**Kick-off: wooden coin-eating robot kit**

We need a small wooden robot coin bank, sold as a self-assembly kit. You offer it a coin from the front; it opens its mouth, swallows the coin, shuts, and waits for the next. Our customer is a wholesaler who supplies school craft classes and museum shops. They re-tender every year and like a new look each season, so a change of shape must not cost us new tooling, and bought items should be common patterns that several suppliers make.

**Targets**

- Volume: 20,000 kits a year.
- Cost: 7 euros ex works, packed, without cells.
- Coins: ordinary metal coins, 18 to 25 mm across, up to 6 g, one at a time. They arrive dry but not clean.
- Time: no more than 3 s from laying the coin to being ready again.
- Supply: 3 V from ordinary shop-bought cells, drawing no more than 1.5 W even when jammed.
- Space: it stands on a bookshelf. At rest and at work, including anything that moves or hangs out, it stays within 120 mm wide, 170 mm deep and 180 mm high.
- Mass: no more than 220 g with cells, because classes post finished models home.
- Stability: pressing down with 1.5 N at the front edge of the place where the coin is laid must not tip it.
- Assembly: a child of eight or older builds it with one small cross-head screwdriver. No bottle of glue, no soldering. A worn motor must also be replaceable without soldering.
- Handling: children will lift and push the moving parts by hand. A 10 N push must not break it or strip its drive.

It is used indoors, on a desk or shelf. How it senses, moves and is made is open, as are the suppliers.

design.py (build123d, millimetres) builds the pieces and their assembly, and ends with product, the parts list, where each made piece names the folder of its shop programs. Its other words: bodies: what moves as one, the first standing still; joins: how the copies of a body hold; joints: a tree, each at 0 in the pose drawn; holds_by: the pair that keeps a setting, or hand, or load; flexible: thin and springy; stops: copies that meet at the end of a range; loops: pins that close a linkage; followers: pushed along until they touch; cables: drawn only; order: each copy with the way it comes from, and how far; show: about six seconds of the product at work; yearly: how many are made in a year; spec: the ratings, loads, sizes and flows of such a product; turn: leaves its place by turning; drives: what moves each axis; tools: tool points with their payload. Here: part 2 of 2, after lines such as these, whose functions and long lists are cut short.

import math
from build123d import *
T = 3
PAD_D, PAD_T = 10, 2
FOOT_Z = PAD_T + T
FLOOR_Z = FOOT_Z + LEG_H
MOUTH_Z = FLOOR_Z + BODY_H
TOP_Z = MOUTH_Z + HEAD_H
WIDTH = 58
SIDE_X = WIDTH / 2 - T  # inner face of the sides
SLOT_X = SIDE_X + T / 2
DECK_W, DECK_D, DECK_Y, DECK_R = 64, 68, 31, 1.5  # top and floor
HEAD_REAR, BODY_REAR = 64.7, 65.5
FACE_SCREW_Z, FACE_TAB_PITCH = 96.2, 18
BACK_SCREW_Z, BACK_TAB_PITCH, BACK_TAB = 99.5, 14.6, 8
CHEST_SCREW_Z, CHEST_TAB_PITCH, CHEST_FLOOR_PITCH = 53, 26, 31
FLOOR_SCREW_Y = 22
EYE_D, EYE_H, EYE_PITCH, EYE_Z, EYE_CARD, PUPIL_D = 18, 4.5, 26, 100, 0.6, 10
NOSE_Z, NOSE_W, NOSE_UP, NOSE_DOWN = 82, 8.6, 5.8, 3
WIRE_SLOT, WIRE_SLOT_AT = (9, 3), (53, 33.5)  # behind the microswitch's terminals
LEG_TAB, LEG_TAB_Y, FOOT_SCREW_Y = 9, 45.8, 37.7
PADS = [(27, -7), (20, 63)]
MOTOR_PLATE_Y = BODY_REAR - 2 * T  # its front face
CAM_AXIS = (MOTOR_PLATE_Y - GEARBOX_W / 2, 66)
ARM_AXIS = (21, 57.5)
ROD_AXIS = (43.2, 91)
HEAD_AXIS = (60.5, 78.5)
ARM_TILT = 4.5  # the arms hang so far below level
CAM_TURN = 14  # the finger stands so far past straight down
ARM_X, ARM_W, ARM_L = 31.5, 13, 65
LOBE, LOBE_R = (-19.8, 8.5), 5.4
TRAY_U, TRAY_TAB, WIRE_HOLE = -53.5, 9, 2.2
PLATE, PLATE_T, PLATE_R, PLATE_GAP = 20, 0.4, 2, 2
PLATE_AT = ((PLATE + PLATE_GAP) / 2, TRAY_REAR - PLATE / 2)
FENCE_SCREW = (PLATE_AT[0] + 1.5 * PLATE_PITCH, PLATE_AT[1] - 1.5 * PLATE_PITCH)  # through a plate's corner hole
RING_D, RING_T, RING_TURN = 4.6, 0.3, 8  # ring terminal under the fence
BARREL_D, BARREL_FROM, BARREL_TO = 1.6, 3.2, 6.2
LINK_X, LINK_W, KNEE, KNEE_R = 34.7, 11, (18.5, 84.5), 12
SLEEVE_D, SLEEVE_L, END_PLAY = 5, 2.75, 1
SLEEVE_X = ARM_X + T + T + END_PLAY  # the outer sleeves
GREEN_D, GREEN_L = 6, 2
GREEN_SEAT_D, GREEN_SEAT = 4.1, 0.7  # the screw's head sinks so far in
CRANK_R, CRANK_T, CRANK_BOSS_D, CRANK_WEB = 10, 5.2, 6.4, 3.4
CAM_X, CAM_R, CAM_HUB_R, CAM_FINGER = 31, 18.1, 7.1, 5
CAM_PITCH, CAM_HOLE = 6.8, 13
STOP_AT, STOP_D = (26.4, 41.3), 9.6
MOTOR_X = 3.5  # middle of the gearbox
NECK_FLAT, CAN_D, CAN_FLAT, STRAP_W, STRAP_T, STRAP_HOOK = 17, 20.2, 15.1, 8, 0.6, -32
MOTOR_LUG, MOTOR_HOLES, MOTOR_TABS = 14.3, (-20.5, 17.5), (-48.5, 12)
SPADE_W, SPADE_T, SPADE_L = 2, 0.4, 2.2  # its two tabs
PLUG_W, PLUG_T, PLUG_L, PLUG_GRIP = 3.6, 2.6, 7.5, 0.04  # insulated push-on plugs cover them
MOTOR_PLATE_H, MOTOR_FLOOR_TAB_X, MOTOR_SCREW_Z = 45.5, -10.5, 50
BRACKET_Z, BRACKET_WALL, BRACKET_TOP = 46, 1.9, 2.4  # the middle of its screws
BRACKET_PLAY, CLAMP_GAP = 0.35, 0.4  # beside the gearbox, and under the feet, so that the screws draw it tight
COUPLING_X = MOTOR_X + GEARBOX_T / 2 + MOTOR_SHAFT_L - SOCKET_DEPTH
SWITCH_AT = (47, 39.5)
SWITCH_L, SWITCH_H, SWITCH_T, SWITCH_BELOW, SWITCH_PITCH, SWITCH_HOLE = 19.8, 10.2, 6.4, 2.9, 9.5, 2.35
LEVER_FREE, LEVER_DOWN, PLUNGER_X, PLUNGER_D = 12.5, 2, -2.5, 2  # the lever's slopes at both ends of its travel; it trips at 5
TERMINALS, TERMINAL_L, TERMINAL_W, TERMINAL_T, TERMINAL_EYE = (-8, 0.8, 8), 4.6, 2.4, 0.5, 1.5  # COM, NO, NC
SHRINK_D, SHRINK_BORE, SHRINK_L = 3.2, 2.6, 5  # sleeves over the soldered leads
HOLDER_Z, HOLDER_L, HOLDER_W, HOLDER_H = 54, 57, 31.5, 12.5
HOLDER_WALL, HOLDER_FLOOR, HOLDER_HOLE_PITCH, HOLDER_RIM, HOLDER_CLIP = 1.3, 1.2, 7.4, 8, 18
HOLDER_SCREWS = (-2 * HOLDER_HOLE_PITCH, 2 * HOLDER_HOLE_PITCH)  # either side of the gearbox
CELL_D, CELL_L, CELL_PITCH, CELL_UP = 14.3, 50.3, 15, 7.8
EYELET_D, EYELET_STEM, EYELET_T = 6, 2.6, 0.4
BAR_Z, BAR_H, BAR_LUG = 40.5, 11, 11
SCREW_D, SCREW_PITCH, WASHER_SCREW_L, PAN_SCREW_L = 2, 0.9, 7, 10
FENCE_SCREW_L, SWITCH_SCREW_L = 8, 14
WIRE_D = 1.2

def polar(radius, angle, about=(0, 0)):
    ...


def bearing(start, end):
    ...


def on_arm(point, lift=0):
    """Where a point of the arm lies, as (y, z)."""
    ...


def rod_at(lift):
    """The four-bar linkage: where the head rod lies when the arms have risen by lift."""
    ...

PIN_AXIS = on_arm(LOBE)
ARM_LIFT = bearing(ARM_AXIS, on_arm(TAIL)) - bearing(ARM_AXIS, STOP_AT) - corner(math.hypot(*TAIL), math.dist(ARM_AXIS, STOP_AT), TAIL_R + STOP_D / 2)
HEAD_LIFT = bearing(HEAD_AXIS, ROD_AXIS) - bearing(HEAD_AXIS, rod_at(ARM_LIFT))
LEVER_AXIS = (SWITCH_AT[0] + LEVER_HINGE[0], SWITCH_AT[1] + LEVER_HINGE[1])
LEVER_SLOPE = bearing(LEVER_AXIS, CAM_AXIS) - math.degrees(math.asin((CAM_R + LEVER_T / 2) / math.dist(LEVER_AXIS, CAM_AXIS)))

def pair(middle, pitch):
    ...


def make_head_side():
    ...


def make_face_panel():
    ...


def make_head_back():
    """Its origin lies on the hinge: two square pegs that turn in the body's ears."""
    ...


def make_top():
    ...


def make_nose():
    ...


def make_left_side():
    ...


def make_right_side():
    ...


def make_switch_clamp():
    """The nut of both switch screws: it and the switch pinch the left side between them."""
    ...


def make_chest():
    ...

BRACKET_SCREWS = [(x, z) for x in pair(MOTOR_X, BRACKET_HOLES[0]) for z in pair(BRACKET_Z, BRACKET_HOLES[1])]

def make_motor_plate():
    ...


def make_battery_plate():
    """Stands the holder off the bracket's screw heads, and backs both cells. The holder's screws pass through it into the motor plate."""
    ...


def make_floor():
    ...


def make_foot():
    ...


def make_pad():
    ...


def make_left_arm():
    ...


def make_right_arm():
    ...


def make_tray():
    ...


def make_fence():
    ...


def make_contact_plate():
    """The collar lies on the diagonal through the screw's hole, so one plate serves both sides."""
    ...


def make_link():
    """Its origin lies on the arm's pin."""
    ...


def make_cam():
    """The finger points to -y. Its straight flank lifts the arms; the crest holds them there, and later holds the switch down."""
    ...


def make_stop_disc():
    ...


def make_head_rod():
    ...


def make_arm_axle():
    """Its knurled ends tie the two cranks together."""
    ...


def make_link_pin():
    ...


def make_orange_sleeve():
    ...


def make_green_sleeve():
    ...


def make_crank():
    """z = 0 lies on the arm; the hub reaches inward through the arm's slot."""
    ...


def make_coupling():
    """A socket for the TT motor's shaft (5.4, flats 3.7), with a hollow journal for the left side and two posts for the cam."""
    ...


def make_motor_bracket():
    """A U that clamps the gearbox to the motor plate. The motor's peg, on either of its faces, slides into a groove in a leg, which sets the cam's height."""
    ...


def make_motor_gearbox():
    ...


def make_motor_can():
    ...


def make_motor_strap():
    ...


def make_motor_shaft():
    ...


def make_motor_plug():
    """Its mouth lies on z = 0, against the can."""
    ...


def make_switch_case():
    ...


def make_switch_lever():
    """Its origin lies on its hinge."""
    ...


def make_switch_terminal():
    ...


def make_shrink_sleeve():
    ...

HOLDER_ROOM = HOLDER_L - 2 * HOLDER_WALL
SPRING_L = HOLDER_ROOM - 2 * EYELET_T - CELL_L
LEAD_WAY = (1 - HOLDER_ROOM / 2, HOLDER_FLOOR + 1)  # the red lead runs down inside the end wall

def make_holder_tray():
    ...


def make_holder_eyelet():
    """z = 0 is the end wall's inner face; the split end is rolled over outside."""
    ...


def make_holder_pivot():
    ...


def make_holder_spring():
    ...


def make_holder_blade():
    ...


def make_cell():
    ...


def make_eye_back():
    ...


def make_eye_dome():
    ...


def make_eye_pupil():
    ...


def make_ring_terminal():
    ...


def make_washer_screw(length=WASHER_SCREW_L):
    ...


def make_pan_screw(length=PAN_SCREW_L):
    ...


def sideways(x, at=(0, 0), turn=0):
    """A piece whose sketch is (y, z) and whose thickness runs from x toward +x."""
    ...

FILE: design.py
def outward(side, x, at=(0, 0), turn=0):
    """On the left (1) or right (-1), at the distance x from the middle, with the piece's z pointing away from the body."""
    return sideways(side * x, at, turn) * Rotation(0 if side > 0 else 180, 0, 0)


def forward(y, x=0, z=0):
    """A piece whose sketch is (x, z) and whose thickness runs from y toward the viewer."""
    return Location((x, y, z), (90, 0, 0))


def rearward(y, x=0, z=0):
    return Location((x, y, z), (90, 180, 0))


def downward(x, y, z):
    return Location((x, y, z), (180, 0, 0))


SIDES = (1, -1)
TRAY_AT = Location((0, *ARM_AXIS), (ARM_TILT, 0, 0)) * Location((0, TRAY_U, T / 2))  # the tray's upper face
MOTOR_AT = sideways(MOTOR_X, CAM_AXIS, 90)
HOLDER_AT = rearward(BODY_REAR, 0, HOLDER_Z)
PUPIL_DROP = (EYE_D - PUPIL_D) / 2 - 1.15


def ring_at(side):
    return TRAY_AT * Location((side * FENCE_SCREW[0], FENCE_SCREW[1], PLATE_T), (0, 0, RING_TURN if side > 0 else 180 - RING_TURN))


def terminal_eye(number, x=0, y=0, z=0):
    return [(WIDTH + SWITCH_T) / 2 + x, SWITCH_AT[0] + TERMINALS[number] + y, SWITCH_AT[1] - SWITCH_BELOW - TERMINAL_L + TERMINAL_EYE + z]


def plug_at(side):
    return MOTOR_AT * Location((MOTOR_TABS[0], -side * MOTOR_TABS[1] / 2, CAN_FLAT / 2))


def contact_at(end, row, along=0):
    """On the inner face of the holder's end wall, z pointing out through it."""
    return HOLDER_AT * Location((end * (HOLDER_ROOM / 2 + along), row * CELL_PITCH / 2, CELL_UP), (0, 90 * end, 0))


if __name__ == "__main__":
    head_side, link, crank, pin, stop_disc, pad, plate = make_head_side(), make_link(), make_crank(), make_link_pin(), make_stop_disc(), make_pad(), make_contact_plate()
    orange, green, ring, washer_screw, pan_screw = make_orange_sleeve(), make_green_sleeve(), make_ring_terminal(), make_washer_screw(), make_pan_screw()
    eye_back, eye_dome, eye_pupil = make_eye_back(), make_eye_dome(), make_eye_pupil()
    eyelet, spring, cell, terminal = make_holder_eyelet(), make_holder_spring(), make_cell(), make_switch_terminal()
    plug, shrink, fence_screw, switch_screw = make_motor_plug(), make_shrink_sleeve(), make_washer_screw(FENCE_SCREW_L), make_pan_screw(SWITCH_SCREW_L)
    turned = Rotation(180, 0, 0)
    assembly = Compound(children=[
        Location((0, 0, PAD_T)) * make_foot(),  # Foot-1
        *[Location((side * x, y, 0)) * pad for x, y in PADS for side in SIDES],  # Pad
        Location((0, 0, FLOOR_Z - T)) * make_floor(),  # Floor-1
        sideways(SIDE_X, (0, FLOOR_Z)) * make_left_side(),  # Left side-1
        sideways(-SIDE_X - T, (0, FLOOR_Z)) * make_right_side(),  # Right side-1
        forward(T, 0, FLOOR_Z) * make_chest(),  # Chest-1
        forward(MOTOR_PLATE_Y + T, 0, FLOOR_Z) * make_motor_plate(),  # Motor plate-1
        forward(BODY_REAR, 0, BAR_Z) * make_battery_plate(),  # Battery plate-1
        *[sideways(WIDTH / 2 + layer * T, STOP_AT) * stop_disc for layer in (0, 1)],  # Stop disc
        *[sideways(x, (0, MOUTH_Z)) * head_side for x in (SIDE_X, -SIDE_X - T)],  # Head side
        forward(T, 0, MOUTH_Z) * make_face_panel(),  # Face panel-1
        forward(HEAD_AXIS[0] + T / 2, 0, HEAD_AXIS[1]) * make_head_back(),  # Head back-1
        Location((0, 0, TOP_Z)) * make_top(),  # Top-1
        forward(0, 0, NOSE_Z) * make_nose(),  # Nose-1
        *[forward(0, side * EYE_PITCH / 2, EYE_Z) * eye_back for side in SIDES],  # Eye back
        *[forward(-EYE_CARD, side * EYE_PITCH / 2, EYE_Z) * eye_dome for side in SIDES],  # Eye dome
        *[forward(-EYE_CARD, side * EYE_PITCH / 2, EYE_Z - PUPIL_DROP) * eye_pupil for side in SIDES],  # Eye pupil
        sideways(0, ROD_AXIS) * make_head_rod(),  # Head rod-1
        *[outward(side, x, ROD_AXIS) * orange for x in (WIDTH / 2, WIDTH / 2 + SLEEVE_L, SLEEVE_X) for side in SIDES],  # Orange sleeve
        *[outward(side, SLEEVE_X, PIN_AXIS) * orange for side in SIDES],  # Orange sleeve
        *[sideways(x, PIN_AXIS) * link for x in (LINK_X, -LINK_X - T)],  # Link
        sideways(ARM_X, ARM_AXIS, ARM_TILT) * make_left_arm(),  # Left arm-1
        sideways(-ARM_X - T, ARM_AXIS, ARM_TILT) * make_right_arm(),  # Right arm-1
        sideways(0, ARM_AXIS) * make_arm_axle(),  # Arm axle-1
        *[outward(side, ARM_X + T, ARM_AXIS, ARM_TILT) * crank for side in SIDES],  # Crank
        *[outward(side, ARM_X + T + CRANK_T, on_arm((-CRANK_R, 0))) * green for side in SIDES],  # Green sleeve
        *[outward(side, ARM_X, PIN_AXIS) * pin for side in SIDES],  # Link pin
        TRAY_AT * Location((0, 0, -T)) * make_tray(),  # Tray-1
        *[TRAY_AT * Location((side * PLATE_AT[0], PLATE_AT[1], 0), (0, 0, 0 if side > 0 else -90)) * plate for side in SIDES],  # Contact plate
        *[ring_at(side) * ring for side in SIDES],  # Ring terminal
        TRAY_AT * Location((0, 0, PLATE_T + RING_T)) * make_fence(),  # Fence-1
        MOTOR_AT * make_motor_gearbox(),  # Motor gearbox-1
        MOTOR_AT * make_motor_can(),  # Motor can-1
        MOTOR_AT * make_motor_strap(),  # Motor strap-1
        *[plug_at(side) * plug for side in SIDES],  # Motor plug
        sideways(MOTOR_X, CAM_AXIS, CAM_TURN) * make_motor_shaft(),  # Motor shaft-1
        forward(MOTOR_PLATE_Y - CLAMP_GAP, MOTOR_X, BRACKET_Z) * make_motor_bracket(),  # Motor bracket-1
        sideways(COUPLING_X, CAM_AXIS, CAM_TURN) * make_coupling(),  # Coupling-1
        sideways(CAM_X, CAM_AXIS, CAM_TURN) * make_cam(),  # Cam-1
        sideways(WIDTH / 2, SWITCH_AT) * make_switch_case(),  # Switch case-1
        sideways((WIDTH + SWITCH_T) / 2, LEVER_AXIS, LEVER_SLOPE) * make_switch_lever(),  # Switch lever-1
        *[sideways((WIDTH + SWITCH_T) / 2, (SWITCH_AT[0] + y, SWITCH_AT[1] - SWITCH_BELOW)) * terminal for y in TERMINALS],  # Switch terminal
        Location(terminal_eye(0, x=TERMINAL_W / 2), (0, 90, 0)) * shrink,  # Black shrink sleeve-1
        Location(terminal_eye(2, y=TERMINAL_T / 2), (-90, 0, 0)) * shrink,  # Red shrink sleeve-1
        sideways(SIDE_X - T, SWITCH_AT) * make_switch_clamp(),  # Switch clamp-1
        HOLDER_AT * make_holder_tray(),  # Holder tray-1
        *[contact_at(end, row) * eyelet for end, row in ((-1, 1), (-1, -1), (1, 1))],  # Holder eyelet
        contact_at(1, -1) * make_holder_pivot(),  # Holder pivot-1
        contact_at(1, -1, HOLDER_WALL + EYELET_T) * make_holder_blade(),  # Holder blade-1
        *[contact_at(end, end, -EYELET_T) * turned * spring for end in SIDES],  # Holder spring
        *[contact_at(end, end, -EYELET_T - SPRING_L) * turned * cell for end in SIDES],  # Cell
        *[outward(side, WIDTH / 2, at) * washer_screw for side in SIDES for at in ((T / 2, FACE_SCREW_Z), (HEAD_AXIS[0], BACK_SCREW_Z))],  # Head screw
        *[Location((side * SLOT_X, DECK_Y, TOP_Z + T)) * washer_screw for side in SIDES],  # Head screw
        forward(-T, 0, NOSE_Z) * washer_screw,  # Head screw-7
        *[outward(side, WIDTH / 2, (T / 2, CHEST_SCREW_Z)) * washer_screw for side in SIDES],  # Body screw
        outward(-1, WIDTH / 2, (MOTOR_PLATE_Y + T / 2, MOTOR_SCREW_Z)) * washer_screw,  # Body screw-3
        *[downward(side * SLOT_X, y, z - T) * washer_screw for y, z in ((FLOOR_SCREW_Y, FLOOR_Z), (FOOT_SCREW_Y, FOOT_Z)) for side in SIDES],  # Body screw
        *[rearward(MOTOR_PLATE_Y + T, x, z) * pan_screw for x, z in BRACKET_SCREWS],  # Bracket screw
        *[rearward(BODY_REAR + HOLDER_FLOOR, x, HOLDER_Z) * pan_screw for x in HOLDER_SCREWS],  # Holder screw
        *[sideways(CAM_X + T, polar(side * CAM_PITCH / 2, CAM_TURN, CAM_AXIS)) * washer_screw for side in SIDES],  # Cam screw
        *[TRAY_AT * Location((side * FENCE_SCREW[0], FENCE_SCREW[1], PLATE_T + RING_T + T)) * fence_screw for side in SIDES],  # Fence screw
        *[outward(side, ARM_X + T + CRANK_T + GREEN_L - GREEN_SEAT, on_arm((-CRANK_R, 0))) * pan_screw for side in SIDES],  # Crank screw
        *[sideways(WIDTH / 2 + SWITCH_T, (y, SWITCH_AT[1])) * switch_screw for y in pair(SWITCH_AT[0], SWITCH_PITCH)],  # Switch screw
        sideways(WIDTH / 2 + 2 * T, STOP_AT) * pan_screw,  # Stop screw-1
    ])


def copies(name, *numbers):
    return [f"{name}-{n}" for n in numbers or (1, 2)]


def point(place, x=0, y=0, z=0):
    return [round(v, 2) for v in (place * Location((x, y, z))).position]


def on_tray(x, y, z):
    return point(TRAY_AT, x, y, z)


def plate_wire(side):
    """From a ring terminal along the tray's bar and out through the arm."""
    return [["arms", point(ring_at(side), BARREL_TO, 0, BARREL_D / 2), [side, 0.25, 0]], ["arms", on_tray(side * ARM_X, -0.3, 1.3), [side, 0.25, 0]], ["arms", on_tray(side * (ARM_X + T), 0.3, 1.3), [side, 0.2, 0]]]


def fixed(at, way):
    return ["frame", at, way]


def lead(colour, *through):
    return {"d": WIRE_D, "finish": f"{colour} pvc", "through": list(through)}


def made(name, material, finish):
    return {name: {"folder": name.lower().replace(" ", "_"), "material": material, "finish": finish}}


def thread(length):
    return [{"male": True, "d": SCREW_D, "pitch": -SCREW_PITCH, "from": [0, 0, 0], "to": [0, 0, -length]}]


def washer_head(length):
    return {"bought": f"washer-head tapping screw {SCREW_D} x {length}, cross recess", "material": "steel", "finish": "zinc steel", "threads": thread(length)}


def pan_head(length):
    return {"bought": f"TAPPING {SCREW_D}x{length}"}


def put(names, way=None, travel=20):
    return {"put": [names] if isinstance(names, str) else names, **({"from": way, "travel": travel} if way else {})}


PLYWOOD = ["Foot", "Floor", "Left side", "Right side", "Chest", "Motor plate", "Battery plate", "Switch clamp", "Stop disc", "Head side", "Face panel", "Head back", "Top", "Nose", "Link", "Left arm", "Right arm", "Tray", "Fence", "Cam"]
MOTOR = "TT gear motor 1:120, at 3 V 40 rpm, 0.085 N m and 0.5 A stalled, shaft and peg on one side"
SWITCH = "KW11 lever microswitch 20 x 10, changeover, 5 A, short solder lugs, with sleeved leads"
HOLDER = "battery holder 2 x AA with knife switch, 57 x 31.5 x 12.5, 3 V"
EYE = "self-adhesive wiggle eye 18 mm"
FROM_LEFT, FROM_RIGHT, FROM_FRONT, FROM_REAR, FROM_ABOVE, FROM_BELOW = [1, 0, 0], [-1, 0, 0], [0, -1, 0], [0, 1, 0], [0, 0, 1], [0, 0, -1]
ONTO_TRAY = [0, *polar(1, 90 + ARM_TILT)]
LINK_SWING = ARM_LIFT + bearing(on_arm(LOBE, ARM_LIFT), rod_at(ARM_LIFT)) - bearing(PIN_AXIS, ROD_AXIS)

# One turn of the cam: (degrees from home, degrees that the arms have risen).
# The switch closes at 32, the finger meets the tail at 247, the switch opens at 349 and the tail slips off at 351.
# The rotor (1e-7 kg m2 at 4800 rpm) then carries the cam on by 10 to 25, of the 43 for which the switch stays open.
CAM_SPEED = 240
CYCLE = [(0, 0), (247, 0), (270, 28.5), (276, 35.7), (282, 41.6), (288, 45.3), (298, 48.6), (308, 50.1), (330, 50.1), (336, 48.6), (342, 45.2), (347, 40.5), (351, 34.5), (353, 0), (360, 0)]
SHOW_SPEED = CAM_SPEED / 2

product = {
    "name": "Coin-eating plywood robot",
    "yearly": 20000,
    "pieces": {
        **{name: entry for piece in PLYWOOD for name, entry in made(piece, "plywood", "plywood").items()},
        **made("Pad", "foam", "black foam"),
        **made("Contact plate", "steel DC01", "nickel"),
        **made("Head rod", "cold-heading steel C10C", "nickel"),
        **made("Arm axle", "cold-heading steel C10C", "nickel"),
        **made("Link pin", "cold-heading steel C10C", "nickel"),
        **made("Orange sleeve", "HDPE", "#ff7414 plastic"),
        **made("Green sleeve", "HDPE", "#a6e04a plastic"),
        **made("Crank", "PP", "#ecebe4 plastic"),
        **made("Coupling", "ABS", "#1673e0 plastic"),
        **made("Motor bracket", "ABS", "#22a0e8 plastic"),
        "Motor gearbox": {"bought": MOTOR, "material": "abs", "finish": "yellow plastic", "grams": 11},
        "Motor can": {"bought": MOTOR, "material": "zinc steel", "finish": "zinc steel", "grams": 17},
        "Motor strap": {"bought": MOTOR, "material": "pc", "finish": "clear", "grams": 0.4, "flexible": True},
        "Motor shaft": {"bought": MOTOR, "material": "nylon", "finish": "white plastic", "grams": 0.8},
        "Motor plug": {"bought": "insulated push-on crimp terminal for a 2 x 0.4 tab, 0.2 mm2, 3 A", "material": "brass", "finish": "black plastic", "grams": 0.1},
        "Switch case": {"bought": SWITCH, "material": "pbt", "finish": "black plastic", "grams": 1.3},
        "Switch lever": {"bought": SWITCH, "material": "stainless steel 301", "finish": "stainless steel", "grams": 0.15},
        "Switch terminal": {"bought": SWITCH, "material": "brass", "finish": "silver-plated", "grams": 0.04},
        **{f"{colour} shrink sleeve": {"bought": SWITCH, "material": "PVC", "finish": f"{colour.lower()} plastic", "grams": 0.02} for colour in ("Black", "Red")},
        "Holder tray": {"bought": HOLDER, "material": "PP", "finish": "black plastic", "grams": 5},
        "Holder eyelet": {"bought": HOLDER, "material": "brass", "finish": "brass", "grams": 0.2},
        "Holder pivot": {"bought": HOLDER, "material": "brass", "finish": "brass", "grams": 0.3},
        "Holder spring": {"bought": HOLDER, "material": "spring steel, nickel plated", "finish": "nickel", "grams": 0.1, "flexible": True},
        "Holder blade": {"bought": HOLDER, "material": "steel", "finish": "nickel", "grams": 0.4},
        "Cell": {"bought": "CELL AA", "finish": "#d98a2b plastic", "grams": 23},
        "Eye back": {"bought": EYE, "material": "PVC", "finish": "white plastic", "grams": 0.2},
        "Eye dome": {"bought": EYE, "material": "PET", "finish": "clear", "grams": 0.1},
        "Eye pupil": {"bought": EYE, "material": "PVC", "finish": "black plastic", "grams": 0.05},
        "Ring terminal": {"bought": "bare crimp ring terminal 0.2 to 0.5 mm2, M2", "material": "brass", "finish": "tin", "grams": 0.1},
        **{f"{name} screw": washer_head(WASHER_SCREW_L) for name in ("Head", "Body", "Cam")},
        **{f"{name} screw": pan_head(PAN_SCREW_L) for name in ("Bracket", "Holder", "Crank", "Stop")},
        "Fence screw": washer_head(FENCE_SCREW_L),
        "Switch screw": pan_head(SWITCH_SCREW_L),
    },
    # The head rod is free to turn in the head's sides, and each pupil rattles in its dome; both count with the head
    "bodies": {
        "frame": [],
        "cam": ["Motor shaft-1", "Coupling-1", "Cam-1", *copies("Cam screw")],
        "arms": ["Left arm-1", "Right arm-1", "Arm axle-1", "Tray-1", "Fence-1", *copies("Orange sleeve", 7, 8),
                 *[copy for name in ("Crank", "Green sleeve", "Crank screw", "Link pin", "Contact plate", "Ring terminal", "Fence screw") for copy in copies(name)]],
        "head": ["Face panel-1", "Head back-1", "Top-1", "Nose-1", "Head rod-1", *copies("Head screw", *range(1, 8)), *copies("Orange sleeve", *range(1, 7)),
                 *[copy for name in ("Head side", "Eye back", "Eye dome", "Eye pupil") for copy in copies(name)]],
        "left link": ["Link-1"],
        "right link": ["Link-2"],
        "switch lever": ["Switch lever-1"],
        "knife switch": ["Holder blade-1"],
    },
    # Sprung tabs hold the panels until the screws are in. The bracket's screws clamp the motor, the holder's the battery plate, and the switch's the left side.
    "joins": [
        *[[panel, side, "press"] for panel in ("Face panel-1", "Head back-1", "Top-1") for side in copies("Head side")],
        *[[panel, "Top-1", "press"] for panel in ("Face panel-1", "Head back-1")],
        *[[panel, side, "press"] for panel in ("Chest-1", "Motor plate-1", "Foot-1") for side in ("Left side-1", "Right side-1")],
        *[[panel, "Floor-1", "press"] for panel in ("Chest-1", "Motor plate-1")],
        *[["Tray-1", arm, "press"] for arm in ("Left arm-1", "Right arm-1")],
        *[[pin, arm, "press"] for pin, arm in zip(copies("Link pin"), ("Left arm-1", "Right arm-1"))],
        *[[crank, "Arm axle-1", "press"] for crank in copies("Crank")],
        *[[sleeve, "Head rod-1", "press"] for sleeve in copies("Orange sleeve", *range(1, 7))],
        *[[sleeve, pin, "press"] for sleeve, pin in zip(copies("Orange sleeve", 7, 8), copies("Link pin"))],
        ["Coupling-1", "Motor shaft-1", "press"],
        *[[plug, "Motor can-1", "press"] for plug in copies("Motor plug")],
        *[[cell, "Holder tray-1", "snap"] for cell in copies("Cell")],
        *[[eye, "Face panel-1", "glue"] for eye in copies("Eye back")],
        *[[pad, "Foot-1", "glue"] for pad in copies("Pad", 1, 2, 3, 4)],
    ],
    "joints": [
        {"name": "cam", "type": "hinge", "on": "frame", "moves": "cam", "at": [MOTOR_X, *CAM_AXIS], "axis": [1, 0, 0]},
        {"name": "arms", "type": "hinge", "on": "frame", "moves": "arms", "at": [0, *ARM_AXIS], "axis": [-1, 0, 0], "range": [0, ARM_LIFT]},
        {"name": "head", "type": "hinge", "on": "frame", "moves": "head", "at": [0, *HEAD_AXIS], "axis": [-1, 0, 0], "range": [0, HEAD_LIFT]},
        *[{"name": name, "type": "hinge", "on": "arms", "moves": name, "at": [side * (LINK_X + T / 2), *PIN_AXIS], "axis": [1, 0, 0], "range": [0, LINK_SWING]} for name, side in (("left link", 1), ("right link", -1))],
        {"name": "switch lever", "type": "hinge", "on": "frame", "moves": "switch lever", "at": [(WIDTH + SWITCH_T) / 2, *LEVER_AXIS], "axis": [-1, 0, 0], "range": [LEVER_SLOPE - LEVER_FREE, LEVER_SLOPE - LEVER_DOWN]},
        {"name": "knife switch", "type": "hinge", "on": "frame", "moves": "knife switch", "at": point(contact_at(1, -1, HOLDER_WALL + EYELET_T)), "axis": [-1, 0, 0], "range": [0, 180], "holds_by": ["Holder pivot-1", "Holder blade-1"]},
    ],
    "loops": [{"between": [name, "head"], "at": [side * (LINK_X + T / 2), *ROD_AXIS], "axis": [1, 0, 0]} for name, side in (("left link", 1), ("right link", -1))],
    "followers": [
        {"joint": "arms", "between": ["Left arm-1", "Cam-1"], "toward": -1},
        {"joint": "switch lever", "between": ["Switch lever-1", "Cam-1"], "toward": -1},
    ],
    # The arms' lower stop is the head closing on the body, through the links. The cam stays 4 short of the upper stop, which a hand reaches.
    "stops": [
        {"joint": "arms", "at": 0, "between": ["Head side-1", "Left side-1"]},
        {"joint": "arms", "at": ARM_LIFT, "between": ["Left arm-1", "Stop disc-2"]},
        *[{"joint": "knife switch", "at": end, "between": ["Holder blade-1", "Holder tray-1"]} for end in (0, 180)],
    ],
    "drives": [{"joint": "cam", "by": ["Motor gearbox-1", "Motor shaft-1"], "rated": 0.021, "peak": 0.085, "speed": CAM_SPEED}],
    "tools": [{"on": "Contact plate-1", "at": on_tray(PLATE_GAP, 0, PLATE_T), "payload_kg": 0.006}],
    # One rail: 3 V from two AA cells, which the knife switch joins; 0.15 A running, 0.5 A stalled, on 0.2 mm2 wire. The kit has no fuse.
    # Motor: red lead from the holder's plus; black lead from the microswitch's COM; both end in plugs under the floor. There is no driver; the motor lies in both paths of the current.
    # Home sensor: the microswitch. Its NC terminal takes the holder's minus; the cam holds it open at rest, and NO is unused.
    # Coin sensor: the two plates, on white leads to COM and NC. A coin bridges the open contact until the cam has left the lever.
    "cables": [
        lead("white", *plate_wire(1), fixed([60.5, 0, 52], [0.1, 1, -0.2]), fixed([49, 30, 39], [-0.7, 1, -0.6]), fixed(terminal_eye(0, 1 + SHRINK_L, -0.6), [-1, 0, 0]), fixed(terminal_eye(0, 1, -0.4), [-1, 0, 0])),
        lead("white", *plate_wire(-1), ["arms", [-43, -22, 51], [-0.15, 1, -0.5]], fixed([-WIDTH / 2, 51.5, WIRE_SLOT_AT[1]], [1, 0, 0]), fixed([-SIDE_X, 51.5, WIRE_SLOT_AT[1]], [1, 0, 0]),
             fixed([-15, 42, 32], [0.3, -1, 0]), fixed([MOTOR_X, 33, 31], [1, 0, 0]), fixed([19, 43, 32], [0.2, 1, 0]),
             fixed([SIDE_X, 51.2, WIRE_SLOT_AT[1]], [1, 0.1, 0]), fixed(terminal_eye(2, -0.4), [0.6, 1, -0.1])),
        lead("black", fixed(point(contact_at(-1, -1, HOLDER_WALL + EYELET_T + 0.4)), [0.6, -0.4, -0.7]), fixed([33, 68.5, 38.5], [0.1, -0.45, -1]), fixed(terminal_eye(2, y=SHRINK_L), [0, -1, 0]), fixed(terminal_eye(2), [0, -1, 0])),
        lead("red", fixed(point(HOLDER_AT, LEAD_WAY[0], CELL_PITCH / 2 - 1, CELL_UP - 2.4), [0, -0.7, -0.7]), fixed(point(HOLDER_AT, LEAD_WAY[0], -1, LEAD_WAY[1]), [0, 0, -1]),
             fixed(point(HOLDER_AT, LEAD_WAY[0], -HOLDER_W / 2, LEAD_WAY[1]), [0, 0, -1]), fixed([26, 66.5, 25], [0, -0.5, -1]), fixed([24, 59, 19], [-0.2, -1, -0.4]), fixed(point(plug_at(1), z=PLUG_L), [-1, 0, 0])),
        lead("black", fixed(terminal_eye(0, 1, 0.4), [1, 0, 0]), fixed(terminal_eye(0, 1 + SHRINK_L, 0.6), [1, 0, 0]), fixed([41.5, 46, 29], [-0.2, 1, -0.5]), fixed([28, 57, 24.5], [-1, 0, -0.1]), fixed([23.5, 48, 20], [0, -1, -0.4]),
             fixed(point(plug_at(-1), z=PLUG_L), [-1, 0, 0])),
    ],
    # Holder, switch and leads come as one soldered harness, which the order shows piece by piece. Before the tray goes in, each white lead is drawn ring first
    # through its arm's tab slot, the right one through both sides' wire slots too, and laid in the notch over the tab
    # Last, with the cam's crest on the lever, the switch is slid up until it clicks and 0.3 further, and its two screws are tightened from outside.
    "order": [
        {"group": "head", "steps": [
            put("Head side-2"), put(["Face panel-1", "Head back-1"], FROM_LEFT), put("Head side-1", FROM_LEFT), put("Top-1", FROM_ABOVE),
            put(copies("Head screw", 1, 2), FROM_LEFT), put(copies("Head screw", 3, 4), FROM_RIGHT), put(copies("Head screw", 5, 6), FROM_ABOVE),
            put("Nose-1", FROM_FRONT), put("Head screw-7", FROM_FRONT),
            *[put([f"Eye back-{n}", f"Eye pupil-{n}", f"Eye dome-{n}"], FROM_FRONT) for n in (1, 2)]]},
        {"group": "drive", "steps": [
            put("Motor plate-1"), put(["Motor gearbox-1", "Motor can-1", "Motor strap-1", "Motor shaft-1"], FROM_FRONT),
            put("Motor bracket-1", FROM_FRONT, 35), put(copies("Bracket screw", 1, 4), FROM_REAR), put(copies("Bracket screw", 2, 3), FROM_REAR)]},
        {"group": "cam", "steps": [put("Coupling-1"), put("Cam-1", FROM_LEFT), put(copies("Cam screw"), FROM_LEFT)]},
        {"group": "left side", "steps": [
            put("Left side-1"), put(["Switch case-1", "Switch lever-1", *copies("Switch terminal", 1, 2, 3), "Black shrink sleeve-1", "Red shrink sleeve-1"], FROM_LEFT),
            put("Switch clamp-1", FROM_RIGHT), put(copies("Switch screw"), FROM_LEFT)]},
        {"group": "left arm", "steps": [put("Left arm-1"), put("Link pin-1", FROM_RIGHT)]},
        {"group": "right arm", "steps": [put("Right arm-1"), put("Link pin-2", FROM_LEFT)]},
        put("Right side-1"), put("@drive", FROM_LEFT), put("Chest-1", FROM_LEFT), {"put": ["@head"], "path": [[T + 1, 0, 0], [0, 0, 40]], "turn": {"at": [0, *HEAD_AXIS], "axis": [-1, 0, 0], "angle": 20}}, put("@left side", FROM_LEFT),

        put("Body screw-1", FROM_LEFT), put(copies("Body screw", 2, 3), FROM_RIGHT),
        put("Floor-1", FROM_BELOW, 40), put(copies("Body screw", 4, 5), FROM_BELOW), {"put": copies("Motor plug"), "path": [[SPADE_L + 1, 0, 0], [0, 0, -25]]},
        put("Foot-1", FROM_BELOW), put(copies("Body screw", 6, 7), FROM_BELOW), put(copies("Pad", 1, 2, 3, 4), FROM_BELOW),
        put("Battery plate-1", FROM_REAR),
        put(["Holder tray-1", *copies("Holder eyelet", 1, 2, 3), "Holder pivot-1", "Holder blade-1", *copies("Holder spring")], FROM_REAR), put(copies("Holder screw"), FROM_REAR),
        put("Stop disc-1", FROM_LEFT), put("Stop disc-2", FROM_LEFT), put("Stop screw-1", FROM_LEFT),
        put("@cam", FROM_LEFT, 30),
        put("Arm axle-1", FROM_LEFT, 90), put("@left arm", FROM_LEFT), put("Crank-1", FROM_LEFT), put("Green sleeve-1", FROM_LEFT), put("Crank screw-1", FROM_LEFT),
        put("Tray-1", FROM_RIGHT), put("@right arm", FROM_RIGHT), put("Crank-2", FROM_RIGHT), put("Green sleeve-2", FROM_RIGHT), put("Crank screw-2", FROM_RIGHT),
        put(copies("Contact plate"), ONTO_TRAY), put(copies("Ring terminal"), ONTO_TRAY), put("Fence-1", ONTO_TRAY), put(copies("Fence screw"), ONTO_TRAY),
        put("Head rod-1", FROM_LEFT, 100),
        *[step for n, way in ((1, FROM_LEFT), (2, FROM_RIGHT)) for step in (
            put(f"Orange sleeve-{n}", way), put(f"Orange sleeve-{n + 2}", way), put(f"Link-{n}", way), put(copies("Orange sleeve", n + 4, n + 6), way))],
        put(copies("Cell"), FROM_REAR),
    ],
    "show": [{"move": {"cam": 360 * coin + cam, "arms": lift}, "seconds": (cam - last) / SHOW_SPEED, "steady": True} for coin in (0, 1) for (last, _), (cam, lift) in zip(CYCLE, CYCLE[1:])],
    "spec": {"size": [95, 130, 120], "grams": 166, "volts": 3, "watts": 1.5,
             "work": [{"drive": "cam", "by": "motor", "out": "arms", "travel": 49, "newtons": 16, "rated": 85}]},
}
